Farmers who keep an older combine harvester need a new straw chopper when theirs wears out. It hangs behind the straw outlet, takes in a stream of straw 1,000 mm wide, chops it with a belt-driven rotor and throws it out low at the rear. It works in dust, chaff and rain, and meets stones, which must not wreck it. Wheat and beans must be cut short. In corn the extra cutting must be switched off, and the farmer changes over between fields.

This is a middle-priced product. We make 120 a year in a farm-machinery works that machines, presses, cuts, folds, welds, balances and paints. Outside firms supply castings, forgings, heat treatment, plating, springs, rubber and standard parts.

The combine keeps its pulley, belt, guards and tailboard. Positions below are from the rotor axis and the machine's middle.

| Need | Target or limit |
|---|---|
| Speed | 2,200 to 2,800 rpm in straw, 800 to 1,200 in corn; safe at 3,000 |
| Drive | 30 kW at 2,500 rpm; belt pull 2,400 N, 855 mm right of the middle; pulley bore 40 mm, 12 mm key to DIN 6885 |
| Cutting speed in straw | at least 70 m/s |
| Chopped wheat | mostly under 50 mm |
| Chaff | carried clear |
| Changeover | one person, no tools, at most 200 N |
| Balance | ISO 21940, G16 |
| Mass | at most 260 kg |
| Space | 950 mm deep, 1,150 mm high |
| Hanging bolts | two M12, 73 mm ahead and 447 mm above; arms 1,312 mm apart; free to pivot when tight |
| Actuator | 16 mm pin hole, 392 mm behind, 25 mm above; 500 N |
| Tailboard | 12 mm pivot holes, 428 mm behind, 194 mm below; 300 N each |
| Other links | a door pin at each lower front corner; a hand-worked catch for the belt guard, upper right |

# The design

**1. Rotor size: speed against space**

At 2,200 rpm (230 rad/s), 70 m/s needs a tip radius of 304 mm. A 600 mm rotor gives 69 m/s and fails. An 800 mm rotor pushes front and rear out by 62 mm each, to about 980 mm deep, and fails on space. I choose 676 mm: 230 x 0.338 = 78 m/s.

Drive torque is 30,000 / 262 = 115 Nm, only 340 N at the tips. The real load is centrifugal, at 3,000 rpm (314 rad/s).

**2. Blades that give way to stones**

Fixed blades would pass a stone's blow straight into their bolts and the tube. Swinging blades fold back, and centrifugal force returns them without a spring. Each is 210 x 50 x 4.76 mm, 42CrMo4 hardened to 50 HRC. It weighs about 0.47 kg with its centre at 230 mm, so it pulls 0.47 x 0.230 x 314² = 10.7 kN. A folded wing near the root moves air.

**3. A blade pivot that does not rely on friction**

Two blades share one M12 class 10.9 bolt through a 12.7 mm lug.

- A hardened bushing each side has a 17.85 mm spigot in the lug's reamed 18 mm hole, which takes the pull.
- The journal is 5.6 mm long for a 4.76 mm blade, so the blade keeps 0.84 mm of end play with the nut tight.
- The pull acts 11.3 mm from the lug's face: 121 Nm. At 110 Nm of tightening the bolt holds some 40 kN, and the 32 mm collar lifts at about 40 x 5.4 = 216 Nm.
- The lug's net section at the hole is 30.7 x 12.7 mm: 21.4 kN / 390 mm² = 55 MPa. The blade's own eye is stressed more: 10.7 kN / 139 mm² = 77 MPa. At the holes' edges it is about three times as much: 165 MPa in the lug, which yields at 355, and 230 MPa in the blade, which yields above 1,000.

**4. Eighteen lugs in four rows**

Rows hold 5, 4, 5 and 4 lugs. Opposite rows have equal counts and are symmetrical about the middle, so the rigid rotor balances. Lugs of neighbouring rows are at least 72 mm apart along the tube, so tumbling blades miss each other. Inner lugs of opposite rows do not all face each other, so the tube bows slightly at speed. An M8 bolt, washer and nut in each fan ring offsets this.

**5. Tube, stubs and bearings**

The tube is 150 x 8 mm, S355. A full-length shaft would add weight where the tube already carries the load, so short C45 stubs are shrunk into hubs (56.08 in 56 mm) and welded at the inner end only. Belt bending then meets no weld on the stub. At the bearing it is 2,400 x 175 mm = 420 Nm, or 67 MPa in the 40 mm shaft. The shoulder's 2.5 mm fillet nearly doubles that, to about 125 MPa reversing every turn; C45 stands about 200.

The bearings are bought flanged units. A welded-on seat would put a seam under a shaking load. Instead each 4.76 mm side has a dish pressed 20 mm outward, with four M14 press-in studs.

Between each hub and side lie 26 mm of shaft. Straw that wraps there can rub hot and catch fire, and the 2 mm gap at the side's hole does not keep it off. A fixed ring of 101.6 x 2.9 mm tube covers the shaft and 15 mm of the hub's boss, and ends 5 mm from the hub's rim. It is welded to a 3.42 mm plate that the stud heads clamp to the dish, so the dish gets no seam.

**6. Air from the same belt**

A separate blower would need a second drive. I put a ring with four swinging scoops at each end of the rotor, outside the straw stream. A faceted scroll leaves them about 11 mm, and its narrow rim keeps straw off. A scoop weighs 0.387 kg with its centre at 216 mm, so at 3,000 rpm it pulls 0.387 x 0.216 x 314² = 8.2 kN. Its two eyes are the weakest section: 4.1 kN / 53 mm² = 77 MPa. Soft S235 eyes would carry that but wear, and a worn eye could let a scoop fly. So the scoops are 42CrMo4, folded at a 9 mm inside radius and hardened to 50 HRC like the blades.

**7. Stationary knives that withdraw**

Thirty-one hardened knives, 36 mm apart, rise through 6 mm floor slots. Each blade pair straddles one, with about 14 mm each side.

- *Hinged or sliding?* Swinging a 197 mm knife through 94 mm tilts it by some 27° and needs longer slots. A bank sliding at 25° keeps one knife angle.
- *Two clamps or one?* Separate clamps let the bank skew and make the farmer walk round. One 12 mm tension rod spans the machine and runs in a slotted cheek at each end. Cranks on a cross tube move both ends together.
- *Travel.* The slots allow 94 mm. Fully in, the knives overlap the blades by 57 mm and stay at least 23 mm clear of the wings. Fully out, they lie 2 mm under the floor's face.
- *Effort.* I allow 150 N to move the 18 kg bank. The lever moves it up to 124 mm per radian, and the grip's centre is at 217 mm: 150 x 124 / 217 = 86 N.
- *Holding.* A wing nut at 10 Nm pulls about 4 kN and squeezes both cheeks.

**8. Floor, hood and links to the combine**

Floor and hood are 3.42 mm sheet. The floor lies 17 mm outside the blade circle, and its discharge edge is folded into a 38 x 28 mm channel for stiffness. The ears are 12.7 mm plate. Their bushes are 1.2 mm longer than ear and doubler, so the M12 bolts tighten on the bush and the ear stays free. Forked plates take the door pins, a U bracket the actuator, and a spring-loaded 12 mm pin holds the belt guard.

**Making 120 a year**

| Family | Process and what it asks |
|---|---|
| Panels, brackets, lugs, rings | Laser, then press brake; stock gauges, a standard bend radius for each, reliefs beside tabs |
| Sides | Laser, fold, press the dish, ream the stud holes; a plug-and-ring tool suits this volume better than full dies |
| Tube, rods | Saw, drill, thread; stock diameters |
| Hubs, stubs, bushings | Turn; bearing seats ground on the welded rotor |
| Blades, knives, scoops | Laser, harden, grind the edge of blades and knives; blade wings and scoops folded before hardening |
| Welded groups | MIG in jigs, then paint with threads and seats masked |

Bought: bearings, bolts, nuts, washers, pins, studs, grip, cable ties.

**Assembly**

1. Shrink and weld the stubs; weld tube, rings and lugs; grind the seats.
2. Fit weight-matched blades and scoops; balance.
3. Weld the floor to its cheeks, the ears to the sides and the guard rings to their plates; bolt in the scrolls; press in the studs through the guard plates.
4. Join floor, left side, rotor, right side and hood.
5. Slide on the bearings, bolt them down and lock them to the shafts.
6. Load the knives and their retaining rod into the frame; slide the bank up.
7. Fit cross tube, cranks, links, tension rod and wing nut, then the latch.

**Check against the brief**

| Target | Verdict |
|---|---|
| Safe at 3,000 rpm | Not yet met: the floor resonates near 2,940 rpm, see below. Met by calculation at pivots and scoop eyes; scoop warping and overspeed run to be tested |
| Drive | Met: keyed 40 mm seat, 125 of about 200 MPa at the shoulder |
| Straw 1,000 mm wide | Met: 1,090 mm between the scroll rims |
| Cutting speed | Met: 78 m/s at 2,200 rpm |
| Chop under 50 mm | To be tested; see below |
| Chaff, stones, dust, rain | To be tested |
| Corn setting | Met: knives below the floor's face |
| Changeover | Met by calculation: one wing nut, one lever, about 86 N |
| G16 | Estimated near G6; to be tested |
| Mass | Estimated 229 kg; to be weighed |
| Space | Met: about 860 x 1,020 mm, wing nut turning |
| Hanging bolts | Met: 1,311 mm over the washers |
| Actuator, tailboard, door, guard | Met on position; tailboard load met, 300 N / (12 x 8.2 mm) = 3 MPa in S235; actuator load to be tested |
| Middle price | Not costed |

**Trade-offs I accept**

- No lug stands 360 mm either side of the middle. Four of the 30 knife gaps have no blade, and neighbouring blades there are 104 mm apart, so longer straw will come through. If the wheat test finds too much over 50 mm, lugs must be added there and the rows rebalanced.
- The actuator bracket sits on the bare hood panel. If that gives under 500 N, it needs a backing plate.
- The cranks are lined up by the welding jig, not by their shape.
- A dry latch pin needs about 75 N and should be pulled near its bend.

**Open points**

- The floor's first natural frequency is estimated at 49 Hz. Work in straw reaches 47 Hz and overspeed 50 Hz. Resonance could crack it or bring knives into blades, so it needs a rib: for 60 Hz, a fifth above overspeed, (60/49)² = 1.5 times the stiffness at equal mass. The rib must clear the knife bank and the cross tube; a tap test on the built floor must confirm the 60 Hz. Where the slotted floor swings most, and with it the rib's place and section, is to be worked out; the model that follows has no rib yet.
- Hardening can warp the scoops; whether their two eyes still line up on the sleeves is to be tested.
- Straw may still wind into the 5 mm between each guard ring and the hub's rim; to be tested in long straw.
- All three hold up release.

design.py (build123d, millimetres) builds the pieces and their assembly, and ends with product, the parts list, where each made piece names the folder of its shop programs. Its other words: bodies: what moves as one, the first standing still; joins: how the copies of a body hold; joints: a tree, each at 0 in the pose drawn; after: joints that move first; holds_by: the pair that keeps a setting, or hand, or load; stops: copies that meet at the end of a range; loops: pins that close a linkage; springs: their two ends; order: each copy with the way it comes from, and how far; show: about six seconds of the product at work; stands: false if it is held, hung or bolted down; mounted: what a wall, door or bench holds; part_of: the larger machine; in_place: wound, tied or threaded where it sits; yearly: how many are made in a year; spec: the ratings, loads, sizes and flows of such a product; turn: leaves its place by turning. Part 1 of 2:

FILE: design.py
"""Combine straw chopper: flail rotor with end fans, housing and adjustable knife bank."""
from math import acos, atan2, cos, degrees, dist, radians, sin, sqrt, tan

from build123d import *

# Pieces are drawn in side view: X to the rear, Y up, Z along the rotor. Angles count from the rear, over the top.

# Stock gauges, each with its inside bend radius
SHEET, SHEET_R = 3.42, 4
PLATE, PLATE_R = 4.76, 5
BAR, BAR_R = 6.35, 8
THICK = 12.7
M8_HOLE, M8_WIDE, M8_SQUARE, M12_HOLE = 9, 10, 9, 13
BUSH_FILLET, BUSH_CHAMFER = 0.5, 0.3
CORNER, WELD_GAP = 6, 0.2  # seams are dressed to fit before welding

# Side plates
AXIS_HEIGHT = 461.4
WALL = 634  # middle to a side's inner face
OUTSIDE = WALL + PLATE
SIDE_EDGE = [(-339, -197), (-276, -224), (-266, -238), (-276, -270), (-256, -298), (-60, -372), (55, -402), (340, -360), (460, -310),
             (446, -172), (426, -138), (357, -92), (357, 108), (315, 210), (88, 428), (42, 455), (-55, 335)]
FRONT_ANGLE, FRONT, FRONT_FROM, FRONT_TO = 55, 247, -333, 170  # front flange: slope, distance from the axis, ends
FLANGE, FLANGE_LIP, FLANGE_NIP, FLANGE_HOLE = 45, 18, 30, (-248, 22.5)
DISH, DISH_TOP, DISH_FOOT, DISH_RIM, DISH_R, SHAFT_HOLE = 20, 98, 190, 200, 20, 60
SPARE_HOLE, SPARE_D = (178, 128), 12
LEDGE_AT, LEDGE_ANGLE, LEDGE = (208, 148), -44, (130, 6, 10)

# Pivot ears
EAR_AT, EAR_R, EAR_TAIL = (-73, 447), 62, [(3, -142), (53, -162), (161, -15)]  # the tail from the ear's hole
DOUBLER_D, EAR_HOLE = 96, 26
BUSH_D, BUSH_FLANGE, BUSH_FLANGE_T, EAR_WASHER_D, EAR_WASHER_T = 25, 52, 3, 50, 3
EAR_FLOAT = 1.2  # the combine's bolt tightens on the bush and leaves the ear free
BUSH_L = SHEET + THICK + EAR_FLOAT
RAMP_R, RAMP_ARC, RAMP_END, RAMP_W = 120, 75, 10, 32
TIE_W, TIE_T, TIE_HEAD, TIE_TAIL, TIE_FLARE, TIE_ANGLES = 4.8, 1.3, (5.6, 9), 105, 10, (180, 120)

# Hood
HOOD_PATH = [(100, 434), (86, 419), (312, 207), (354, 108), (354, -160), (329, -185)]
HOOD_TAB, HOOD_TAB_GAP = 48, 12
HOOD_HOLES = [(19, (25, 114, 175)), (24, (75,)), (30, (32, 128, 200))]  # each panel: inset of its bolts, their places along it
HOOD_SPARES, HOOD_SPARE_D = [(108, 208), (51, -479)], 8  # on the two upper panels: along the panel, along the rotor
CLEVIS_BOLTS = [(x, z) for x in (-50, 50) for z in (80, -30)]
CLEVIS_W, CLEVIS_H, CLEVIS_DEEP, CLEVIS_R, CLEVIS_PIN_AT, CLEVIS_HOLE = 150, 145, 60, 20, 36, 16  # takes the combine's actuator
TAIL_FROM, TAIL_TO, TAIL_FLANGE = (334, -176), (358, -94), (19, 30)
TAIL_EDGE, TAIL_BOLTS = [(426, -136), (447, -172), (449, -215), (340, -200)], [(366, -178), (398, -156)]
TAIL_PIVOT = (428, -194)  # for the combine's tailboard

# Floor, and the cheeks at its ends that guide the knife bank
FLOOR_R, FLOOR_FROM, FLOOR_TO, FLOOR_LEAD, FLOOR_TAIL = 355, 226, 277, 28, 280
LIP, LIP_ANGLE, LIP_R = 38, 222, 8
RAIL_DEEP, RAIL_RETURN, RAIL_LAND = 38, 28, 12  # the discharge edge is folded into a channel
SLOT_W, SLOT_FROM, SLOT_TO = 6, 235, 247  # the slots' rear ends back the knives against the cut
CHEEK = WALL - PLATE
CHEEK_LAND, CHEEK_EDGE = 6, [(340, -366), (60, -404), (-80, -420), (-110, -405), (-133, -362)]
CHEEK_CORNERS = [3, FLOOR_R - CHEEK_LAND, 6, 6, 20, 25, 25, 6, 0, 0, 10, 20]
FLOOR_BOLTS = [(58, -381), (215, -355)]
LOCATOR_EDGE = [(-330, -178), (-240, -186), (-222, -290), (-262, -296), (-328, -269), (-326, -255), (-268, -247), (-266, -226), (-330, -196)]
LOCATOR_CORNERS = [6, 10, 10, 10, 5, 5, 9, 9, 6]
LOCATOR_BOLTS = [(-277, -203), (-252, -276)]

# Fan scrolls
SCROLL_IN, SCROLL_OUT = 545, WALL - SHEET
SCROLL_START, SCROLL_GROWTH, SCROLL_FROM, SCROLL_STEP, SCROLL_BENDS = 314, 3.2, 70, 17.5, 8
SCROLL_TAIL, SCROLL_TIP, SCROLL_TIP_W = (350, 34), (338, 211), 12  # radius and angle of its ends
RIM_R, RIM_TIP, RIM_TAIL = 284, [(304, 192.5), (284, 160)], [(284, 62), (324, 32)]
SCROLL_BORE, SCROLL_WALL_FROM, SCROLL_EYE_R = 225, 58, 16
SCROLL_BOLTS = [(-4, 266), (118, 238)]

# Rotor
TUBE_D, TUBE_WALL, TUBE_END = 150, 8, 603  # cold-drawn tube to EN 10305, ordered by its bore
HUB_D, HUB_SPIGOT, HUB_RIM_D, HUB_RIM, HUB_BOSS_D, HUB_L = 133.6, 25, 138, 5, 90, 50  # its rim seats square on the tube's end
HUB_BORE, HUB_SEAT, HUB_AT = 56, 56.08, TUBE_END - HUB_SPIGOT  # shrunk on the stub, and welded only inside, where the stub is not bent
SHAFT_D, SHAFT_FROM, SHOULDER, DRIVE_END, IDLE_END = 40, 570, 655, 898, 716  # the shoulders stop the rotor at the bearings
SEAT_D, SHAFT_FILLET, SHAFT_CHAMFER = 39.99, 2.5, 1.5  # 40 h7 for the bearing and the pulley, ground on the welded rotor
KEY_W, KEY_DEEP, KEY_L, KEY_BACK = 12, 5, 70, 8  # pulley keyway to DIN 6885
PITCH = 36  # of the knives; each lug stands in line with one
ROTOR_POSE = 44
# In pitches. Lugs of neighbouring rows are two pitches apart or more, so that tumbling blades cannot meet.
# The end lugs of opposite rows face each other, so that their pull does not bow the tube
ROWS = [(-14, -8, 0, 8, 14), (-12, -4, 4, 12), (-14, -6, 0, 6, 14), (-12, -2, 2, 12)]
HANG, BLADE_LAG = [270, 263, 270, 270], 6  # the blades at rest, the second row by the tube; their lag at speed
PIN_R, LUG_TOP, LUG_FOOT_W, LUG_TOP_W, LUG_HOLE = 152, 178, 86, 38, 18
BLADE_L, BLADE_W, BLADE_HOLE, BLADE_EDGE, BLADE_BEVEL, LAND = 185, 50, 20.8, 108, 30, 0.4
WING_FROM, WING_TO, WING_ROOT, WING_H, WING_NIP, WING_R = 20, 97, 26, 33, 12, 12
JOURNAL_D, JOURNAL_L, COLLAR_D, COLLAR_L, BUSHING_BORE = 20, 5.6, 32, 8.5, 12.5
SPIGOT_PLAY, SPIGOT_GAP, MOUTH = 0.15, 0.4, 0.5  # bushings and sleeves are spigoted into reamed holes, and stop short of the middle
FAN_AT, RING_T, RING_R, LOBE_AT, LOBE_R, LOBE_BLEND, LOBE_HOLE = 592, 7.94, 138, 145, 24, 10, 16
BALANCE_R, BALANCE_ANGLES = 117, range(20, 80, 10)
WEIGHT_ANGLE, WEIGHT_D, WEIGHT_T = ROTOR_POSE + 25, 24, 2  # a bolt and washer in each ring balance the rotor at 2500 rpm
PADDLE_W, PADDLE_BACK, PADDLE_ROOT, PADDLE_L, PADDLE_EAR, PADDLE_HOLE = 44, 38, 9, 148, 20, 24.6  # shallow enough for the brake
PADDLE_R = 9  # wider than for mild sheet, as the paddles are hardened
PADDLE_EDGE = [(PADDLE_L, -12), (60, -6), (12, 15), (-10, -16), (PADDLE_ROOT, -22)]
PADDLE_HANG, PADDLE_RUN = [58, 313, 289, 328], 19  # as they lie; their lead at speed
SLEEVE_D, SLEEVE_FLANGE, SLEEVE_FLANGE_T, SLEEVE_BORE, PADDLE_PLAY = 24, 34, 3, 10.5, 2
SLEEVE_L = (PADDLE_W + PADDLE_PLAY - RING_T) / 2

# Flanged bearing unit, size 208
SEAT = OUTSIDE + DISH
BEARING_SIDE, BEARING_BOLTS, BEARING_HOLE, BEARING_FLANGE, BEARING_TURN = 130, 102, 16, 16, 30
BEARING_WAIST, BEARING_WAIST_R = 60, 120
BEARING_HUB_D, BEARING_HUB, BEARING_MID, INSERT_D, INSERT_W = 96, 36, 21, 80, 21
INNER_D, INNER_END, LOCK_D, LOCK_L, LOCK_POSE, GRUB_D, GRUB_L = 52, 56, 61, 18, 165, 8, 10
STUD_D, STUD_L, STUD_HEAD, STUD_KNURL, STUD_HOLE = 14, 45, (24, 5), (15.1, 9), 15  # pressed into the side, so that they neither turn nor fall back

# Guards that keep straw off the shafts, held under the studs' heads
GUARD_D, GUARD_WALL, GUARD_PLATE_D = 101.6, 2.9, 176
GUARD_FROM, GUARD_AT = 613, SEAT - PLATE - SHEET  # the ring's inner end, and its plate

# Knife bank: u runs up its slide, v across it toward the front
SLIDE_ANGLE, STROKE = 25, (-29, 65)  # fully back, the knives are under the floor and their retaining rod clears the cheeks
KNIVES, KNIFE_T, KNIFE_W, KNIFE_L, KNIFE_TAIL, KNIFE_EDGE, KNIFE_BEVEL = 31, 3.04, 50, 197, 21, 92, 20
KNIFE_V, RETAINER_U = -211, -473
TENSION_U, TENSION_V = -412, -244  # the tension rod passes under the knives
ROD_D, ROD_PITCH, ROD_CHAMFER, ROD_HOLE = 12, 1.75, 1, 12.6
FRAME_U, FRAME_V, FRAME_SLOT, SLOT_PLAY = (-463, -386), (-262, -182), 3.6, 0.4
SHOE_U, SHOE_V, SHOE_H = -366, -272, 12  # the toe and sole of the frame's end plates
GUIDE_NOSE, GUIDE_END, GUIDE_FLANGE_TO, GUIDE_FLANGE, GUIDE_R = [(-375, -143), (-491, -193)], -497, -283, 34, 15
GUIDE_V = SHOE_V - 0.6  # the flange on which the frame slides
RETAINER_ENDS, KEEPERS, KEEPER_D, KEEPER_L = (-566, 590), (-12.5, -0.5, 12.5), 20, 28
SPLIT_HOLE, SPLIT_GAP, SPLIT_D, SPLIT_LEGS, SPLIT_OPEN = 3.2, 2.2, 2.8, (10, 6.5), 60
SPACER_D, SPACER_L, BANK_PLAY = 25, 13, 0.4  # each cheek springs in by the play as the wing nut is tightened
FRAME_END = CHEEK - BANK_PLAY - SPACER_L
TENSION_ENDS, TENSION_THREADS = (-673, 715), (42, 72)  # screwed into the left link's boss and locked by a nut, so it cannot spin
NUT_L, NUT_WING, NUT_FLAT, NUT_RISE, NUT_W, NUT_POSE = 22, 100, 22, 52, 35, 11

# Knife lever
PIVOT_AT, PIVOT_D, PIVOT_WALL, PIVOT_ENDS, PIVOT_HOLE = (-79, -391), 25, 3, (-672, 692), 25.8
CRANK, LINK, ARM_W, EYE_D, LINK_BENDS, LINK_SET, LINK_PLAY = 120, 157, 32, 40, (38, 120), 24, 1
BOSS_D, BOSS_BORE, BOSS_L, CRANK_HUB_BORE, CRANK_HUB_L, CROSS_PIN, CROSS_PIN_L = 38, 26, 12, 25.3, 28, 6, 40
LINK_AT = WALL + SPACER_L
CRANK_HUB_AT = WALL + 1
HUB_PIN_AT, CRANK_AT = CRANK_HUB_AT + CRANK_HUB_L / 2, CRANK_HUB_AT + CRANK_HUB_L
HANDLE_AT = CRANK_AT + BAR + BOSS_L
CRANK_PIN_L, CRANK_PIN_END = 26, LINK_AT + LINK_SET + BAR
HANDLE_L, HANDLE_T, HANDLE_R, HANDLE_BENDS, HANDLE_SET, HANDLE_POSE = 262, 7.94, 10, (146, 154), 45, 20
GRIP_L, GRIP_T, GRIP_SQUEEZE = 92, 1.5, 1

# Spring latch, X along its pin
LATCH_AT, LATCH_ANGLE, LATCH_POSE = (276, 183), 129, 12
LATCH_GAP, LATCH_W, LATCH_H, LATCH_PIN_Z = 68, 50, 54, 32
LATCH_NOSE, LATCH_HEEL, LATCH_GRIP, LATCH_BEND, LATCH_CROSS, LATCH_CROSS_L, LATCH_PULL = 76, -70, 88, 18, 4, 45, 40
LATCH_NIB = (6, 4)  # on the corner of each leg
PARK_Y, PARK_W, PARK_H, PARK_RELIEF, PARK_CLEAR, PARK_NOTCH = 14, 24, 44, 4, 0.5, 1.5  # drawn back and turned, the cross pin rests in a notch of this tab
WASHER_T, BIG_WASHER_T = 2.5, 3
SPRING_D, SPRING_WIRE, SPRING_COILS, SPRING_FREE = 20, 1.3, 8, 78
LATCH_CROSS_AT, SPRING_L = (LATCH_GAP - LATCH_CROSS) / 2, LATCH_GAP - LATCH_CROSS - WASHER_T
STOP_D, STOP_FLANGE, STOP_L = 16, 24, SPRING_L - LATCH_PULL  # ends the pull before the spring closes

UP = (Align.CENTER, Align.CENTER, Align.MIN)
DOWN = (Align.CENTER, Align.CENTER, Align.MAX)


def polar(r, angle, start=(0, 0)):
    return (start[0] + r * cos(radians(angle)), start[1] + r * sin(radians(angle)))


def turned(u, v, angle=SLIDE_ANGLE):
    return polar(v, angle + 90, polar(u, angle))


def heading(a, b):
    return degrees(atan2(b[1] - a[1], b[0] - a[0]))


def across(point, angle):
    """The plane of a section through point, square to the direction angle: x to its left, y along the rotor."""
    return Plane((*point, 0), x_dir=(*polar(1, angle + 90), 0), z_dir=(*polar(1, angle), 0))


def outline(points, radius):
    with BuildSketch() as shape:
        with BuildLine():
            FilletPolyline(points, radius=radius, close=True)
        make_face()
    face = shape.face()
    return face if face.normal_at().Z > 0 else -face


def folded(path, t, radius):
    """The section of sheet t thick, folded along the centre line path."""
    with BuildLine() as middle:
        FilletPolyline(path, radius=[r + t / 2 for r in radius] if isinstance(radius, list) else radius + t / 2)
    halves = [Face(middle.wire().offset_2d(t / 2, side=side)) for side in (Side.LEFT, Side.RIGHT)]
    return Sketch() + [half if half.normal_at().Z > 0 else -half for half in halves]


def flange(root, t, radius, height):
    """The section of a flange that bends up from a sheet's edge at x = root."""
    bend = radius + t
    with BuildSketch() as section:
        with Locations((root, bend)):
            Circle(bend)
            Circle(radius, mode=Mode.SUBTRACT)
            Rectangle(bend, bend, align=(Align.MIN, Align.MAX), mode=Mode.INTERSECT)
        with Locations((root + radius, bend)):
            Rectangle(t, height - bend, align=Align.MIN)
    return section.sketch


def ring(outer, bore, length):
    with BuildPart() as part:
        Cylinder(outer / 2, length, align=UP)
        Hole(bore / 2)
    return part.part


def flanged(flange_d, flange_l, body_d, body_l, bore, spigot_d=0, spigot_l=0):
    """A spigot stands on the body's end, or under the flange if its length is negative."""
    seat = flange_l + body_l if spigot_l > 0 else 0
    with BuildPart() as part:
        Cylinder(flange_d / 2, flange_l, align=UP)
        Cylinder(body_d / 2, flange_l + body_l, align=UP)
        if spigot_d:
            with Locations((0, 0, seat + spigot_l / 2)):
                Cylinder(spigot_d / 2, abs(spigot_l))
        levels = part.edges().filter_by(GeomType.CIRCLE).group_by(Axis.Z)
        fillet([level.sort_by(SortBy.RADIUS)[0] for level in levels if len(level) == 2], BUSH_FILLET)
        chamfer(part.edges().sort_by(Axis.Z)[-1], BUSH_CHAMFER)
        Hole(bore / 2)
    return part.part


def mouths(part, d):
    return [edge for edge in part.edges().filter_by(GeomType.CIRCLE) if abs(2 * edge.radius - d) < 0.01]


def other_hand(part):
    return part.mirror(Plane.XY)


def crank_angle(stroke):
    rod = turned(TENSION_U + stroke, TENSION_V)
    span = dist(PIVOT_AT, rod)
    return heading(PIVOT_AT, rod) - degrees(acos((CRANK**2 + span**2 - LINK**2) / (2 * CRANK * span)))


def scroll_path(out=0):
    bends = [(SCROLL_START + k * SCROLL_GROWTH, SCROLL_FROM + k * SCROLL_STEP) for k in range(SCROLL_BENDS)]
    return [polar(r + out, angle) for r, angle in [SCROLL_TAIL, *bends, SCROLL_TIP]]


TENSION_AT, RETAINER_AT = turned(TENSION_U, TENSION_V), turned(RETAINER_U, KNIFE_V)
CRANK_PIN_AT = polar(CRANK, crank_angle(0), PIVOT_AT)
KNIFE_XS = [(k - KNIVES // 2) * PITCH for k in range(KNIVES)]
SPLIT_XS = [KNIFE_XS[0] + side * (KNIFE_T / 2 + SPLIT_GAP) for side in (-1, 1)]
CRANK_SPLIT = CRANK_AT - BIG_WASHER_T - LINK_PLAY - SPLIT_HOLE / 2
PANELS = list(zip(HOOD_PATH[1:4], HOOD_PATH[2:5]))
HOOD_BOLTS = [polar(inset, heading(a, b) - 90, polar(s, heading(a, b), a)) for (a, b), (inset, places) in zip(PANELS, HOOD_HOLES) for s in places]
HOOD_BACK = HOOD_PATH[3][0]
FRONT_FACE = Plane.XZ.rotated((0, 0, FRONT_ANGLE)).offset(-FRONT)
BEARING_HOLES = [polar(BEARING_BOLTS / sqrt(2), BEARING_TURN + 45 + 90 * k) for k in range(4)]
LUGS = [(n * PITCH, ROTOR_POSE + 90 * k, HANG[k]) for k, row in enumerate(ROWS) for n in row]
BUSHING_SPIGOT = (LUG_HOLE - SPIGOT_PLAY, SPIGOT_GAP - THICK / 2)
SLEEVE_SPIGOT = (LOBE_HOLE - SPIGOT_PLAY, RING_T / 2 - SPIGOT_GAP)
PADDLES = [(side, ROTOR_POSE + 45 + 90 * k, PADDLE_HANG[k]) for side in (1, -1) for k in range(4)]


# ---- Housing

def dish():
    """The bearing's seat, pressed outward in a side."""
    top, foot = DISH + PLATE / 2, PLATE / 2
    with BuildPart() as seat:
        with BuildSketch(Plane.XZ):
            add(folded([(0, top), (DISH_TOP, top), (DISH_FOOT, foot), (DISH_RIM, foot)], PLATE, DISH_R))
        revolve()
    return seat.part


def front_section(start, end):
    """The side's front flange, between two distances from the axis."""
    face, top = FRONT - PLATE / 2, FLANGE - PLATE / 2
    return folded([(start, PLATE / 2), (face, PLATE / 2), (face, top), (end, top)], PLATE, PLATE_R)


def side_blank():
    """A side as cut and folded, before its dish is pressed."""
    root = FRONT - PLATE - PLATE_R
    with BuildPart() as side:
        with BuildSketch():
            add(outline([turned(FRONT_FROM, root, FRONT_ANGLE), *SIDE_EDGE, turned(FRONT_TO, root, FRONT_ANGLE)], [0, *[CORNER] * len(SIDE_EDGE), 0]))
            with Locations(EAR_AT):
                Circle(RAMP_R + SHEET + 1, mode=Mode.SUBTRACT)
            with Locations(*HOOD_BOLTS, *FLOOR_BOLTS, *SCROLL_BOLTS, *LOCATOR_BOLTS, *TAIL_BOLTS):
                Circle(M8_HOLE / 2, mode=Mode.SUBTRACT)
            with Locations(SPARE_HOLE, TAIL_PIVOT):
                Circle(SPARE_D / 2, mode=Mode.SUBTRACT)
        extrude(amount=PLATE)
        with BuildSketch(across((0, 0), FRONT_ANGLE).offset(FRONT_FROM)):
            add(front_section(root - 1, FRONT + FLANGE_LIP))
        extrude(amount=FRONT_TO - FRONT_FROM)
        with BuildSketch(Plane.XZ.rotated((0, 0, FRONT_ANGLE)).offset(-root)):
            for end, way in ((FRONT_FROM, 1), (FRONT_TO, -1)):
                nip = end + way * FLANGE_NIP
                Polygon([(end, FLANGE / 2), (nip, FLANGE - PLATE - PLATE_R - 1), (nip, FLANGE), (end, FLANGE)][::way], align=None)
        extrude(amount=-2 * FLANGE_LIP, mode=Mode.SUBTRACT)
        Hole(SHAFT_HOLE / 2)
    return side.part


def make_right_side():
    with BuildPart() as side:
        add(side_blank())
        Hole(DISH_RIM)
        add(dish())
        Hole(SHAFT_HOLE / 2)
        with Locations(*BEARING_HOLES):
            Hole(STUD_HOLE / 2)
        with Locations(FRONT_FACE * Pos(FLANGE_HOLE)):
            Hole(M8_HOLE / 2, 2 * PLATE)
    return side.part


def make_left_side():
    return other_hand(make_right_side())


def make_ear():
    front, top = [polar(EAR_R, heading((0, 0), p) + way * degrees(acos(EAR_R / dist((0, 0), p)))) for p, way in ((EAR_TAIL[0], -1), (EAR_TAIL[-1], 1))]
    with BuildPart() as ear:
        with BuildSketch():
            with BuildLine():
                Polyline(front, *EAR_TAIL, top)
                RadiusArc(top, front, -EAR_R)
            make_face()
            Circle(EAR_HOLE / 2, mode=Mode.SUBTRACT)
        extrude(amount=THICK, dir=(0, 0, 1))
    return ear.part


def make_doubler():
    return ring(DOUBLER_D, EAR_HOLE, SHEET)


def make_ear_bush():
    return flanged(BUSH_FLANGE, BUSH_FLANGE_T, BUSH_D, BUSH_L, M12_HOLE)


def make_ramp():
    """The curved strip round the ear."""
    r = RAMP_R + SHEET / 2
    path = [(r, RAMP_END), (r, -r * tan(radians(RAMP_ARC / 2))), polar(RAMP_END, -RAMP_ARC - 90, polar(r, -RAMP_ARC))]
    with BuildPart() as ramp:
        extrude(folded(path, SHEET, RAMP_R), RAMP_W)
    return ramp.part

def make_ledge():
    with BuildPart() as ledge:
        Box(*LEDGE, align=UP)
    return ledge.part


def make_hood():
    flat = WALL - SHEET - SHEET_R
    with BuildPart() as hood:
        extrude(folded(HOOD_PATH, SHEET, SHEET_R), flat, both=True)
        for a, b in PANELS:
            with BuildSketch(across(a, heading(a, b)).offset(HOOD_TAB_GAP)):
                add(Pos(SHEET / 2, 0) * Rot(0, 0, 90) * flange(flat, SHEET, SHEET_R, HOOD_TAB))
                mirror(about=Plane.XZ)
            extrude(amount=dist(a, b) - 2 * HOOD_TAB_GAP)
        with Locations(*HOOD_BOLTS):
            Hole(M8_WIDE / 2)
        with Locations([across(a, heading(a, b) + 90).location * Pos(-s, x, SHEET) for (a, b), (s, x) in zip(PANELS, HOOD_SPARES)]):
            Hole(HOOD_SPARE_D / 2, 2 * SHEET)
        with Locations([(HOOD_BACK, z, x) for x, z in CLEVIS_BOLTS]):
            Box(2 * SHEET, M8_SQUARE, M8_SQUARE, mode=Mode.SUBTRACT)
    return hood.part

def make_clevis():
    half, middle = (CLEVIS_W - PLATE) / 2, sum(z for _, z in CLEVIS_BOLTS) / len(CLEVIS_BOLTS)
    with BuildPart() as clevis:
        with BuildSketch(Plane.XZ.offset(-middle)):
            add(folded([(CLEVIS_DEEP, half), (PLATE / 2, half), (PLATE / 2, -half), (CLEVIS_DEEP, -half)], PLATE, PLATE_R))
        extrude(amount=CLEVIS_H / 2, both=True)
        fillet(clevis.edges().filter_by(Axis.Z).group_by(Axis.X)[-1], CLEVIS_R)
        with Locations((CLEVIS_PIN_AT, middle)):
            Hole(CLEVIS_HOLE / 2)
        with BuildSketch(Plane.YZ):
            with Locations([(z, x) for x, z in CLEVIS_BOLTS]):
                Circle(M8_HOLE / 2)
        extrude(amount=PLATE, mode=Mode.SUBTRACT)
    return clevis.part


def make_right_tail_bracket():
    angle, length = heading(TAIL_FROM, TAIL_TO), dist(TAIL_FROM, TAIL_TO)
    with BuildPart() as bracket:
        with BuildSketch():
            add(outline([TAIL_FROM, TAIL_TO, *TAIL_EDGE], [0, 0, *[CORNER] * len(TAIL_EDGE)]))
            with Locations(*TAIL_BOLTS):
                Rectangle(M8_SQUARE, M8_SQUARE, mode=Mode.SUBTRACT)
            with Locations(TAIL_PIVOT):
                Circle(SPARE_D / 2, mode=Mode.SUBTRACT)
        extrude(amount=SHEET)
        with BuildSketch(across(TAIL_FROM, angle)):
            add(flange(0, SHEET, SHEET_R, TAIL_FLANGE[1]))
        extrude(amount=length)
        with BuildSketch(across(TAIL_FROM, angle - 90)):
            Polygon((0, TAIL_FLANGE[0]), (length, TAIL_FLANGE[1]), (0, TAIL_FLANGE[1]), align=None)
        extrude(amount=-2 * (SHEET + SHEET_R), mode=Mode.SUBTRACT)
    return bracket.part


def make_left_tail_bracket():
    return other_hand(make_right_tail_bracket())


def floor_path(r, tail=FLOOR_TAIL):
    """The floor's lead-in, the corner of its rolled arc and its rear end, at radius r."""
    return [polar(FLOOR_LEAD, FLOOR_FROM - 90, polar(r, FLOOR_FROM)), polar(r / cos(radians(FLOOR_TO - FLOOR_FROM) / 2), (FLOOR_FROM + FLOOR_TO) / 2),
            polar(tail, FLOOR_TO + 90, polar(r, FLOOR_TO))]


def make_floor():
    path = floor_path(FLOOR_R + SHEET / 2)
    heel = polar(RAIL_DEEP, FLOOR_TO, path[-1])
    path = [polar(LIP, LIP_ANGLE, path[0]), *path, heel, polar(RAIL_RETURN, FLOOR_TO - 90, heel)]
    with BuildPart() as floor:
        extrude(folded(path, SHEET, [LIP_R, FLOOR_R, SHEET_R, SHEET_R]), CHEEK, both=True)
        with BuildSketch([Plane.XY.offset(x) for x in KNIFE_XS]):
            Polygon((0, 0), polar(2 * FLOOR_R, SLOT_FROM), polar(2 * FLOOR_R, SLOT_TO), align=None)
        extrude(amount=SLOT_W / 2, both=True, mode=Mode.SUBTRACT)
    return floor.part


def make_right_cheek():
    root, play = GUIDE_V + PLATE_R, (ROD_HOLE - ROD_D) / 2
    top = floor_path(FLOOR_R - CHEEK_LAND, FLOOR_TAIL + RAIL_LAND)
    guide = [turned(GUIDE_FLANGE_TO + 2 * PLATE, root), turned(GUIDE_END, root), *[turned(*p) for p in GUIDE_NOSE[::-1]]]
    with BuildPart() as cheek:
        with BuildSketch():
            add(outline([*top, *CHEEK_EDGE, *guide], CHEEK_CORNERS))
            with Locations(*FLOOR_BOLTS):
                Circle(M8_HOLE / 2, mode=Mode.SUBTRACT)
            with Locations(LOCATOR_BOLTS[1]):
                Rectangle(M8_SQUARE, M8_SQUARE, mode=Mode.SUBTRACT)
            with Locations(PIVOT_AT):
                Circle(PIVOT_HOLE / 2, mode=Mode.SUBTRACT)
            with Locations(turned(TENSION_U + sum(STROKE) / 2, TENSION_V)):
                SlotCenterToCenter(STROKE[1] - STROKE[0] - 2 * play, ROD_HOLE, SLIDE_ANGLE, mode=Mode.SUBTRACT)
        extrude(amount=PLATE)
        with BuildSketch(across((0, 0), SLIDE_ANGLE).offset(GUIDE_END)):
            add(Pos(0, PLATE) * Rot(0, 0, 180) * flange(-root, PLATE, PLATE_R, GUIDE_FLANGE))
        extrude(amount=GUIDE_FLANGE_TO - GUIDE_END)
        fillet(cheek.edges().group_by(Axis.Z)[0].sort_by(SortBy.LENGTH)[:2], GUIDE_R)
    return cheek.part


def make_left_cheek():
    return other_hand(make_right_cheek())


def make_locator():
    with BuildPart() as locator:
        extrude(outline(LOCATOR_EDGE, LOCATOR_CORNERS), BAR)
        with Locations(*LOCATOR_BOLTS):
            Hole(M8_HOLE / 2)
    return locator.part


def make_right_scroll_band():
    path, width = scroll_path(), SCROLL_OUT - SCROLL_IN - SHEET
    last = dist(*path[-2:])
    with BuildPart() as band:
        extrude(folded(path, SHEET, SHEET_R), width)
        with BuildSketch(across(path[-2], heading(*path[-2:]) - 90)):
            Polygon((2 * SHEET, 0), (last, 0), (last, width - SCROLL_TIP_W), align=None)
        extrude(amount=SHEET, both=True, mode=Mode.SUBTRACT)
    return band.part


def make_left_scroll_band():
    return other_hand(make_right_scroll_band())


def make_scroll_rim():
    edge = scroll_path(SHEET / 2)[:-1]
    with BuildPart() as rim:
        with BuildSketch():
            Polygon(*edge, *[polar(*p) for p in (*RIM_TIP, (0, 0), *RIM_TAIL)], align=None)
            Circle(RIM_R, mode=Mode.SUBTRACT)
        extrude(amount=SHEET)
    return rim.part


def make_scroll_wall():
    edge = scroll_path(SHEET / 2)[1:]
    with BuildPart() as wall:
        with BuildSketch():
            Polygon(polar(SCROLL_START, SCROLL_WALL_FROM), *edge, LOCATOR_BOLTS[0], (0, 0), align=None)
            with Locations(LOCATOR_BOLTS[0]):
                Circle(SCROLL_EYE_R)
            Circle(SCROLL_BORE, mode=Mode.SUBTRACT)
            with Locations(*SCROLL_BOLTS, LOCATOR_BOLTS[0]):
                Rectangle(M8_SQUARE, M8_SQUARE, mode=Mode.SUBTRACT)
        extrude(amount=SHEET)
    return wall.part


def make_guard_plate():
    with BuildPart() as plate:
        add(ring(GUARD_PLATE_D, SHAFT_HOLE, SHEET))
        with GridLocations(BEARING_BOLTS, BEARING_BOLTS, 2, 2):
            Hole(BEARING_HOLE / 2)
    return plate.part


def make_guard_ring():
    return ring(GUARD_D, GUARD_D - 2 * GUARD_WALL, GUARD_AT - GUARD_FROM)


# ---- Rotor

def make_tube():
    return ring(TUBE_D, TUBE_D - 2 * TUBE_WALL, 2 * TUBE_END)


def make_hub():
    with BuildPart() as hub:
        Cylinder(HUB_D / 2, HUB_SPIGOT, align=UP)
        with Locations((0, 0, HUB_SPIGOT)):
            Cylinder(HUB_RIM_D / 2, HUB_RIM, align=UP)
        Cylinder(HUB_BOSS_D / 2, HUB_L, align=UP)
        fillet(hub.edges().filter_by(GeomType.CIRCLE).group_by(Axis.Z)[2].sort_by(SortBy.RADIUS)[0], SHAFT_FILLET)
        chamfer(hub.edges().sort_by(Axis.Z)[0], SHAFT_CHAMFER)
        Hole(HUB_BORE / 2)
    return hub.part


def stub_shaft(end):
    with BuildPart() as shaft:
        Cylinder(HUB_SEAT / 2, SHOULDER - SHAFT_FROM, align=UP)
        Cylinder(SEAT_D / 2, end - SHAFT_FROM, align=UP)
        fillet(shaft.edges().filter_by(GeomType.CIRCLE).group_by(Axis.Z)[1].sort_by(SortBy.RADIUS)[0], SHAFT_FILLET)
        chamfer(shaft.edges().sort_by(Axis.Z)[-1], SHAFT_CHAMFER)
    return shaft.part


def make_drive_shaft():
    with BuildPart() as shaft:
        add(stub_shaft(DRIVE_END))
        with BuildSketch(Plane.YZ.offset(SEAT_D / 2)):
            with Locations((0, DRIVE_END - SHAFT_FROM - KEY_BACK - KEY_L / 2)):
                SlotOverall(KEY_L, KEY_W, 90)
        extrude(amount=-KEY_DEEP, mode=Mode.SUBTRACT)
    return shaft.part


def make_idle_shaft():
    return stub_shaft(IDLE_END)


def make_lug():
    foot = sqrt(TUBE_D**2 - LUG_FOOT_W**2) / 2
    with BuildPart() as lug:
        with BuildSketch():
            add(outline([(foot, -LUG_FOOT_W / 2), (LUG_TOP, -LUG_TOP_W / 2), (LUG_TOP, LUG_TOP_W / 2), (foot, LUG_FOOT_W / 2)], [0, CORNER, CORNER, 0]))
            Circle(TUBE_D / 2, mode=Mode.SUBTRACT)
            with Locations((PIN_R, 0)):
                Circle(LUG_HOLE / 2, mode=Mode.SUBTRACT)
        extrude(amount=THICK / 2, both=True)
        chamfer(mouths(lug, LUG_HOLE), MOUTH)
    return lug.part


def bevelled(blank, start, end, edge, t, angle):
    """The blank with a cutting bevel along its edge y = edge, from x = start to end."""
    with BuildPart() as blade:
        add(blank)
        with BuildSketch(Plane.YZ.offset(start)):
            Polygon((edge, LAND), (edge, t), (edge - (t - LAND) / tan(radians(angle)), t), align=None)
        extrude(amount=end - start, mode=Mode.SUBTRACT)
    return blade.part


def blade_blank():
    """X runs out from the pivot, and the +Y edge leads."""
    with BuildPart() as blade:
        with BuildSketch():
            Circle(BLADE_W / 2)
            Rectangle(BLADE_L, BLADE_W, align=(Align.MIN, Align.CENTER))
            with Locations((WING_FROM, 0)):
                Rectangle(WING_TO - WING_FROM, WING_ROOT, align=Align.MIN)
            Circle(BLADE_HOLE / 2, mode=Mode.SUBTRACT)
        extrude(amount=PLATE)
        with BuildSketch(Plane.YZ.offset(WING_FROM)):
            add(flange(WING_ROOT, PLATE, WING_R, WING_H))
        extrude(amount=WING_TO - WING_FROM)
        chamfer(blade.edges().filter_by(Axis.Y).group_by(Axis.Z)[-1].sort_by(Axis.X)[0], WING_NIP)
    return blade.part


def make_right_blade():
    return bevelled(blade_blank(), BLADE_EDGE, BLADE_L, BLADE_W / 2, PLATE, BLADE_BEVEL)


def make_left_blade():
    return other_hand(make_right_blade())


def make_bushing():
    return flanged(COLLAR_D, COLLAR_L, JOURNAL_D, JOURNAL_L, BUSHING_BORE, *BUSHING_SPIGOT)


def make_fan_ring():
    with BuildPart() as fan:
        with BuildSketch() as plan:
            Circle(RING_R)
            with PolarLocations(LOBE_AT, 4):
                Circle(LOBE_R)
            fillet([v for v in plan.vertices() if abs(v.Y) > 1 and abs(v.X) > 1], LOBE_BLEND)
            Circle(TUBE_D / 2 + WELD_GAP, mode=Mode.SUBTRACT)
            with PolarLocations(LOBE_AT, 4):
                Circle(LOBE_HOLE / 2, mode=Mode.SUBTRACT)
            with Locations([polar(BALANCE_R, a + 90 * k) for a in BALANCE_ANGLES for k in range(4)]):
                Circle(M8_HOLE / 2, mode=Mode.SUBTRACT)
        extrude(amount=RING_T / 2, both=True)
        chamfer(mouths(fan, LOBE_HOLE), MOUTH)
    return fan.part


def make_paddle():
    """X runs out from the pivot, and the open +Y side leads."""
    wall, back = (PADDLE_W - SHEET) / 2, SHEET / 2 - PADDLE_BACK
    with BuildPart() as paddle:
        with BuildSketch(Plane.YZ):
            add(folded([(PADDLE_EAR + 1, wall), (back, wall), (back, -wall), (PADDLE_EAR + 1, -wall)], SHEET, PADDLE_R))
        extrude(amount=PADDLE_L, both=True)
        with BuildSketch():
            Polygon((PADDLE_ROOT, -PADDLE_BACK), (PADDLE_L, -PADDLE_BACK), *PADDLE_EDGE, align=None)
            Circle(PADDLE_EAR)
            Circle(PADDLE_HOLE / 2, mode=Mode.SUBTRACT)
        extrude(amount=PADDLE_W, both=True, mode=Mode.INTERSECT)
    return paddle.part


def make_paddle_sleeve():
    return flanged(SLEEVE_FLANGE, SLEEVE_FLANGE_T, SLEEVE_D, SLEEVE_L, SLEEVE_BORE, *SLEEVE_SPIGOT)


# ---- Knife bank and its lever

def knife_blank():
    nose = KNIFE_W / 2 - KNIFE_TAIL
    with BuildPart() as knife:
        with BuildSketch():
            with Locations((nose, 0)):
                Circle(KNIFE_W / 2)
                Rectangle(KNIFE_L - nose, KNIFE_W, align=(Align.MIN, Align.CENTER))
            Circle(ROD_HOLE / 2, mode=Mode.SUBTRACT)
        extrude(amount=KNIFE_T)
    return knife.part


def make_knife():
    return bevelled(knife_blank(), KNIFE_EDGE, KNIFE_L, KNIFE_W / 2, KNIFE_T, KNIFE_BEVEL)


def make_knife_frame():
    low, high, web = FRAME_U[0] + SHEET / 2, FRAME_U[1] - SHEET / 2, FRAME_V[1] - SHEET / 2
    with BuildPart() as frame:
        extrude(folded([(low, FRAME_V[0]), (low, web), (high, web), (high, FRAME_V[0])], SHEET, SHEET_R), FRAME_END - BAR, both=True)
        with BuildSketch([Plane.XY.offset(x) for x in KNIFE_XS]):
            for u, align in zip(FRAME_U, (Align.MIN, Align.MAX)):
                with Locations((u, KNIFE_V - KNIFE_W / 2 - SLOT_PLAY)):
                    Rectangle(SHEET + SHEET_R + 1, 2 * KNIFE_W, align=(align, Align.MIN))
        extrude(amount=FRAME_SLOT / 2, both=True, mode=Mode.SUBTRACT)
    return frame.part


def make_frame_end():
    (low, high), web, bend = FRAME_U, FRAME_V[1], SHEET + SHEET_R
    edge = [(low, SHOE_V), (SHOE_U, SHOE_V), (SHOE_U, SHOE_V + SHOE_H), (high, TENSION_V + SHOE_H), (high, web), (low, web)]
    with BuildPart() as end:
        extrude(outline(edge, [2, 2, CORNER, CORNER, bend, bend]), BAR)
        with Locations((TENSION_U, TENSION_V)):
            Hole(ROD_HOLE / 2)
    return end.part


def make_keeper():
    return ring(KEEPER_D, M12_HOLE, KEEPER_L)


def rod(d, ends, holes=(), hole_d=0, bore=0):
    """A rod along Z with cross holes along X."""
    with BuildPart() as bar:
        with Locations((0, 0, ends[0])):
            Cylinder(d / 2, ends[1] - ends[0], align=UP)
        if bore:
            Hole(bore / 2)
        else:
            chamfer(bar.edges().filter_by(GeomType.CIRCLE), ROD_CHAMFER)
        for z in holes:
            with Locations(Plane.YZ * Pos(0, z)):
                Hole(hole_d / 2)
    return bar.part


def make_retaining_rod():
    return rod(ROD_D, RETAINER_ENDS, SPLIT_XS, SPLIT_HOLE)


def make_tension_rod():
    return rod(ROD_D, TENSION_ENDS)


def make_spacer():
    return ring(SPACER_D, BUSHING_BORE, SPACER_L)


def make_wing_hub():
    return ring(SPACER_D, ROD_D, NUT_L)  # tapped M12


def make_link_boss():
    return ring(SPACER_D, ROD_D, SPACER_L)  # tapped M12


def make_wings():
    with BuildPart() as wings:
        with BuildSketch(Plane.XZ):
            add(folded([(-NUT_WING, NUT_RISE), (-NUT_FLAT, PLATE / 2), (NUT_FLAT, PLATE / 2), (NUT_WING, NUT_RISE)], PLATE, PLATE_R))
        extrude(amount=NUT_W / 2, both=True)
        fillet([e for e in wings.edges() if abs(e.length - PLATE) < 0.01], NUT_W / 2 - 1)
        Hole(M12_HOLE / 2)
    return wings.part


def make_pivot_tube():
    return rod(PIVOT_D, PIVOT_ENDS, (-HUB_PIN_AT, HUB_PIN_AT), CROSS_PIN, PIVOT_D - 2 * PIVOT_WALL)


def make_crank_hub():
    return rod(BOSS_D, (0, CRANK_HUB_L), [CRANK_HUB_L / 2], CROSS_PIN, CRANK_HUB_BORE)


def make_handle_boss():
    return ring(BOSS_D, BOSS_BORE, BOSS_L)


def arm_plan(length, eye_d, holes):
    with BuildSketch() as plan:
        SlotCenterPoint((length / 2, 0), (0, 0), ARM_W)
        Circle(eye_d / 2)
        for x, d in holes:
            with Locations((x, 0)):
                Circle(d / 2, mode=Mode.SUBTRACT)
    return plan.sketch


def make_crank():
    with BuildPart() as crank:
        extrude(arm_plan(CRANK, EYE_D, [(0, PIVOT_HOLE), (CRANK, ROD_HOLE)]), BAR)
    return crank.part


def offset_arm(plan, length, bends, rise, t=BAR, radius=BAR_R):
    with BuildPart() as arm:
        with BuildSketch(Plane.XZ):
            add(folded([(-ARM_W, t / 2), (bends[0], t / 2), (bends[1], t / 2 + rise), (length + ARM_W, t / 2 + rise)], t, radius))
        extrude(amount=ARM_W, both=True)
        extrude(plan, rise + t, mode=Mode.INTERSECT)
    return arm.part


def make_link():
    return offset_arm(arm_plan(LINK, ARM_W, [(0, ROD_HOLE), (LINK, ROD_D + 2 * WELD_GAP)]), LINK, LINK_BENDS, LINK_SET)


def make_handle():
    return offset_arm(arm_plan(HANDLE_L - ARM_W / 2, EYE_D, [(0, PIVOT_HOLE)]), HANDLE_L, HANDLE_BENDS, HANDLE_SET, HANDLE_T, HANDLE_R)

def make_crank_pin():
    return rod(ROD_D, (-CRANK_PIN_L, 0), [CRANK_SPLIT - CRANK_PIN_END], SPLIT_HOLE)


# ---- Latch

def make_latch_bracket():
    leg, notch = (LATCH_GAP + SHEET) / 2, (LATCH_CROSS + PARK_CLEAR) / 2
    tab = LATCH_GAP / 2 - LATCH_PULL + PARK_CLEAR
    with BuildPart() as bracket:
        with BuildSketch(Plane.XZ):
            add(folded([(-leg, LATCH_H), (-leg, SHEET / 2), (leg, SHEET / 2), (leg, LATCH_H)], SHEET, SHEET_R))
        extrude(amount=LATCH_W / 2, both=True)
        fillet(bracket.edges().filter_by(Axis.X).group_by(Axis.Z)[-1].sort_by(Axis.Y)[2:], CORNER)
        with Locations([(x, -LATCH_W / 2, LATCH_H) for x in (-leg, leg)]):
            Box(SHEET, *LATCH_NIB, align=(Align.CENTER, Align.MIN, Align.MIN))
        with Locations(Plane.YZ * Pos(0, LATCH_PIN_Z)):
            Hole(ROD_HOLE / 2)
        with BuildSketch():
            with Locations((tab, -PARK_Y)):
                Rectangle(PARK_W, LATCH_W, align=(Align.MIN, Align.MAX))
            with Locations([(x, PARK_RELIEF - PARK_Y) for x in (tab - PARK_RELIEF, tab + PARK_W)]):
                Rectangle(PARK_RELIEF, LATCH_W, align=(Align.MIN, Align.MAX))
        extrude(amount=SHEET, mode=Mode.SUBTRACT)
        with BuildSketch(across((tab + PARK_W, 0), 180)):
            add(flange(PARK_Y, SHEET, SHEET_R, PARK_H))
        extrude(amount=PARK_W)
        with Locations(Plane.XZ * Pos(tab + PARK_NOTCH - notch, LATCH_PIN_Z)):
            Hole(notch)
    return bracket.part

def make_latch_pin():
    with BuildPart() as pin:
        with BuildLine():
            FilletPolyline((LATCH_NOSE, 0), (LATCH_HEEL, 0), (LATCH_HEEL, LATCH_GRIP), radius=LATCH_BEND)
        with BuildSketch(Plane.YZ.offset(LATCH_NOSE)):
            Circle(ROD_D / 2)
        sweep()
        chamfer([e for f in pin.faces().filter_by(GeomType.PLANE) for e in f.edges()], ROD_CHAMFER)
        with Locations((LATCH_CROSS_AT, 0)):
            Hole(LATCH_CROSS / 2)
    return pin.part


def make_latch_stop():
    return flanged(STOP_FLANGE, WASHER_T, STOP_D, STOP_L, BUSHING_BORE)


def make_latch_spring():
    return ring(SPRING_D, SPRING_D - 2 * SPRING_WIRE, SPRING_L)


# ---- Bought parts

def make_bearing_housing():
    with BuildPart() as housing:
        with BuildSketch():
            RectangleRounded(BEARING_SIDE, BEARING_SIDE, (BEARING_SIDE - BEARING_BOLTS) / 2)
            with PolarLocations(BEARING_WAIST + BEARING_WAIST_R, 4):
                Circle(BEARING_WAIST_R, mode=Mode.SUBTRACT)
        extrude(amount=BEARING_FLANGE)
        Cone(BEARING_HUB_D / 2 + 3, BEARING_HUB_D / 2 - 2, BEARING_HUB, align=UP)
        fillet(housing.edges().group_by(Axis.Z)[-1], 3)
        with Locations((0, 0, BEARING_MID)):
            Sphere(INSERT_D / 2, mode=Mode.SUBTRACT)
        with GridLocations(BEARING_BOLTS, BEARING_BOLTS, 2, 2):
            Hole(BEARING_HOLE / 2)
    return housing.part


def make_bearing_outer_ring():
    with BuildPart() as outer:
        with Locations((0, 0, BEARING_MID)):
            Sphere(INSERT_D / 2)
            Cylinder(INSERT_D, INSERT_W, mode=Mode.INTERSECT)
        Hole(INNER_D / 2 + 0.05)
    return outer.part


def make_bearing_inner_ring():
    with BuildPart() as inner:
        Cylinder(INNER_D / 2, INNER_END, align=UP)
        with Locations((0, 0, INNER_END)):
            Cylinder(LOCK_D / 2, LOCK_L, align=DOWN)  # locking collar
        chamfer(inner.edges().sort_by(Axis.Z)[-1], 1)
        Hole(SHAFT_D / 2)
        with Locations(Plane.YZ.offset(LOCK_D / 2) * Pos(0, INNER_END - LOCK_L / 2)):
            Hole(GRUB_D / 2, LOCK_D / 2)
    return inner.part


def make_grub_screw():
    with BuildPart() as screw:
        Cylinder(GRUB_D / 2, GRUB_L, align=DOWN)
        with BuildSketch():
            RegularPolygon(GRUB_D / 4, 6, major_radius=False)
        extrude(amount=-GRUB_L / 2, mode=Mode.SUBTRACT)
    return screw.part


def hexagon(flats, height, flange_d=0):
    with BuildPart() as head:
        with BuildSketch():
            RegularPolygon(flats / 2, 6, major_radius=False)
        extrude(amount=height)
        Cone(0.475 * flats + 1.732 * height, 0.475 * flats, height, align=UP, mode=Mode.INTERSECT)
        if flange_d:
            Cylinder(flange_d / 2, height / 7, align=UP)
            with Locations((0, 0, height / 7)):
                Cone(flange_d / 2, 0.48 * flats, height / 7, align=UP)
    return head.part


def make_bolt(d, length, *head):
    with BuildPart() as bolt:
        add(hexagon(*head))
        Cylinder(d / 2, length, align=DOWN)
    return bolt.part


def make_nut(d, *body, insert=0):
    with BuildPart() as nut:
        add(hexagon(*body))
        if insert:
            Cylinder(0.45 * body[0], insert, align=UP)
        Hole(d / 2)
    return nut.part


def make_carriage_bolt(length, d=8, head_d=20, head_h=4.8, neck=3):
    dome = (head_d**2 / 4 + head_h**2) / (2 * head_h)
    with BuildPart() as bolt:
        with Locations((0, 0, head_h - dome)):
            Sphere(dome)
        split(bisect_by=Plane.XY)
        Box(d, d, neck, align=DOWN)  # short square neck, for sheet
        Cylinder(d / 2, length, align=DOWN)
    return bolt.part


def make_stud():
    with BuildPart() as stud:
        Cylinder(STUD_HEAD[0] / 2, STUD_HEAD[1], align=UP)
        chamfer(stud.edges().sort_by(Axis.Z)[-1], 1)
        Cylinder(STUD_KNURL[0] / 2, STUD_KNURL[1], align=DOWN)
        Cylinder(STUD_D / 2, STUD_L, align=DOWN)
    return stud.part


def make_spring_pin(d, length):
    with BuildPart() as pin:
        Cylinder(d / 2, length, align=DOWN)
        chamfer(pin.edges().filter_by(GeomType.CIRCLE), d / 10)
        Hole(0.3 * d)
        Box(0.12 * d, d, length, align=(Align.CENTER, Align.MAX, Align.MAX), mode=Mode.SUBTRACT)
    return pin.part


def make_split_pin():
    r = SPLIT_D / 2
    with BuildPart() as pin:
        with BuildSketch(Plane.XZ):
            with Locations((0, 2.5 * r)):
                Circle(2 * r)
                Circle(r, mode=Mode.SUBTRACT)
            for side, leg in zip((1, -1), SPLIT_LEGS):
                knee = (side * 0.52 * r, -ROD_D - r)
                add(folded([(knee[0], r), knee, polar(leg, side * SPLIT_OPEN - 90, knee)], 0.9 * r, r / 2))
        extrude(amount=r, both=True)
        add(Pos(0, 0, -ROD_D) * ring(2 * SPLIT_D, SPLIT_D, ROD_D), mode=Mode.SUBTRACT)
    return pin.part


def make_grip():
    with BuildPart() as grip:
        with BuildSketch(Plane.XY.offset(-GRIP_T)):
            SlotOverall(2 * GRIP_L, ARM_W + 2 * GRIP_T)
        extrude(amount=HANDLE_T + 2 * GRIP_T)
        fillet(grip.edges().filter_by(Axis.Z, reverse=True), GRIP_T)
        with BuildSketch():
            SlotOverall(2 * (GRIP_L - GRIP_T), ARM_W - GRIP_SQUEEZE)
        extrude(amount=HANDLE_T, mode=Mode.SUBTRACT)
        split(bisect_by=Plane.YZ)
    return grip.part


def make_cable_tie():
    """Keeps the ear's bush and washer on until the chopper is hung."""
    inner, low, high = M12_HOLE / 2 - 0.5, -SHEET - BUSH_FLANGE_T, THICK + EAR_FLOAT + EAR_WASHER_T
    with BuildPart() as tie:
        with BuildSketch(Plane.XZ):
            with Locations(((inner + EAR_R) / 2, (low + high) / 2)):
                RectangleRounded(EAR_R - inner + 2 * TIE_T, high - low + 2 * TIE_T, TIE_T)
                Rectangle(EAR_R - inner, high - low, mode=Mode.SUBTRACT)
            with Locations((EAR_R, high)):
                Rectangle(*TIE_HEAD, align=(Align.MIN, Align.CENTER))
            with Locations((EAR_R + TIE_T, high + 2 * TIE_T)):
                Rectangle(TIE_TAIL, TIE_T, -TIE_FLARE, align=(Align.MAX, Align.MIN))
        extrude(amount=TIE_W / 2, both=True)
    return tie.part


# ---- Places

def at(x, point=(0, 0), turn=0, way=1):
    """A piece's place: x along the rotor, point and turn in side view, its Z pointing way."""
    return Pos(0, 0, AXIS_HEIGHT) * Location(Plane.YZ) * Pos(*point, x) * Rot(0, 0, turn) * Rot(0 if way > 0 else 180, 0, 0)


def plates(x, t, point=(0, 0), turn=0):
    """A flat piece at both ends, right first."""
    return [at(x, point, turn), at(-x - t, point, turn)]


def ends(x, points=((0, 0),), turn=0, way=1):
    """At both ends, right first, pointing outward (way 1) or inward."""
    return [at(side * x, point, turn, side * way) for side in (1, -1) for point in points]


def pivots(x, way=1):
    return [at(lug + x, polar(PIN_R, angle), hang, way) for lug, angle, hang in LUGS]


def lobes(x, way=1):
    return [at(side * (FAN_AT + x), polar(LOBE_AT, angle), hang, side * way) for side, angle, hang in PADDLES]


STACK = THICK / 2 + COLLAR_L + JOURNAL_L
BLADE_AT = STACK - (JOURNAL_L + PLATE) / 2
SLEEVE_END = RING_T / 2 + SLEEVE_L + SLEEVE_FLANGE_T
LATCH = at(OUTSIDE, LATCH_AT, LATCH_ANGLE)
LATCH_PIN = LATCH * Pos(0, 0, LATCH_PIN_Z) * Rot(LATCH_POSE, 0, 0)
ALONG_X, IN_ROD = Rot(0, 90, 0), Location(Plane.YZ.offset(ROD_D / 2))

if __name__ == "__main__":
    ear, doubler, ear_bush, ramp, tie, locator = make_ear(), make_doubler(), make_ear_bush(), make_ramp(), make_cable_tie(), make_locator()
    rim, wall, hub, lug, fan_ring, paddle = make_scroll_rim(), make_scroll_wall(), make_hub(), make_lug(), make_fan_ring(), make_paddle()
    right_blade, left_blade, bushing, sleeve = make_right_blade(), make_left_blade(), make_bushing(), make_paddle_sleeve()
    housing, outer_ring, inner_ring = make_bearing_housing(), make_bearing_outer_ring(), make_bearing_inner_ring()
    knife, frame_end, keeper, spacer = make_knife(), make_frame_end(), make_keeper(), make_spacer()
    crank_hub, crank, link, crank_pin = make_crank_hub(), make_crank(), make_link(), make_crank_pin()
    blade_bolt, blade_nut, washer = make_bolt(12, 70, 18, 7.5), make_nut(12, 18, 10.8, insert=14.4), ring(37, M12_HOLE, BIG_WASHER_T)
    paddle_bolt, paddle_nut = make_bolt(10, 70, 16, 6.4), make_nut(10, 16, 8.4, insert=11.4)
    bearing_bolt, bearing_nut = make_stud(), make_nut(STUD_D, 21, 14, 29.9)
    panel_bolt, panel_nut = make_bolt(8, 20, 13, 8.1, 18), make_nut(8, 13, 8, 17.9)
    short_bolt, long_bolt = make_carriage_bolt(20), make_carriage_bolt(30)
    ear_washer, split_pin, hub_pin = ring(EAR_WASHER_D, M12_HOLE, EAR_WASHER_T), make_split_pin(), make_spring_pin(CROSS_PIN, CROSS_PIN_L)
    lever, slope, weights = crank_angle(0), heading(TENSION_AT, CRANK_PIN_AT), [polar(BALANCE_R, WEIGHT_ANGLE)]
    clevis_bolts = [at(x, (HOOD_BACK, z)) * ALONG_X for x, z in CLEVIS_BOLTS]
    assembly = Compound(children=[
        at(WALL) * make_right_side(),  # Right side-1
        at(-WALL) * make_left_side(),  # Left side-1
        *[p * ear for p in plates(OUTSIDE, THICK, EAR_AT)],  # Ear
        *[p * doubler for p in ends(OUTSIDE, [EAR_AT], way=-1)],  # Doubler
        *[p * ramp for p in plates(OUTSIDE - RAMP_W, RAMP_W, EAR_AT)],  # Ramp
        *[p * ear_bush for p in ends(OUTSIDE - SHEET - BUSH_FLANGE_T, [EAR_AT])],  # Ear bush
        *[p * ear_washer for p in ends(OUTSIDE + THICK + EAR_FLOAT, [EAR_AT])],  # Ear washer
        *[at(side * OUTSIDE, EAR_AT, turn, side) * tie for side, turn in zip((1, -1), TIE_ANGLES)],  # Cable tie
        at(OUTSIDE, LEDGE_AT, LEDGE_ANGLE) * make_ledge(),  # Ledge-1
        at(0) * make_hood(),  # Hood-1
        at(0, (HOOD_BACK + SHEET / 2, 0)) * make_clevis(),  # Clevis-1
        at(OUTSIDE) * make_right_tail_bracket(),  # Right tail bracket-1
        at(-OUTSIDE) * make_left_tail_bracket(),  # Left tail bracket-1
        at(0) * make_floor(),  # Floor-1
        at(CHEEK) * make_right_cheek(),  # Right cheek-1
        at(-CHEEK) * make_left_cheek(),  # Left cheek-1
        *[p * locator for p in plates(OUTSIDE, BAR)],  # Locator
        at(SCROLL_IN + SHEET) * make_right_scroll_band(),  # Right scroll band-1
        at(-SCROLL_IN - SHEET) * make_left_scroll_band(),  # Left scroll band-1
        *[p * rim for p in plates(SCROLL_IN, SHEET)],  # Scroll rim
        *[p * wall for p in plates(SCROLL_OUT, SHEET)],  # Scroll wall
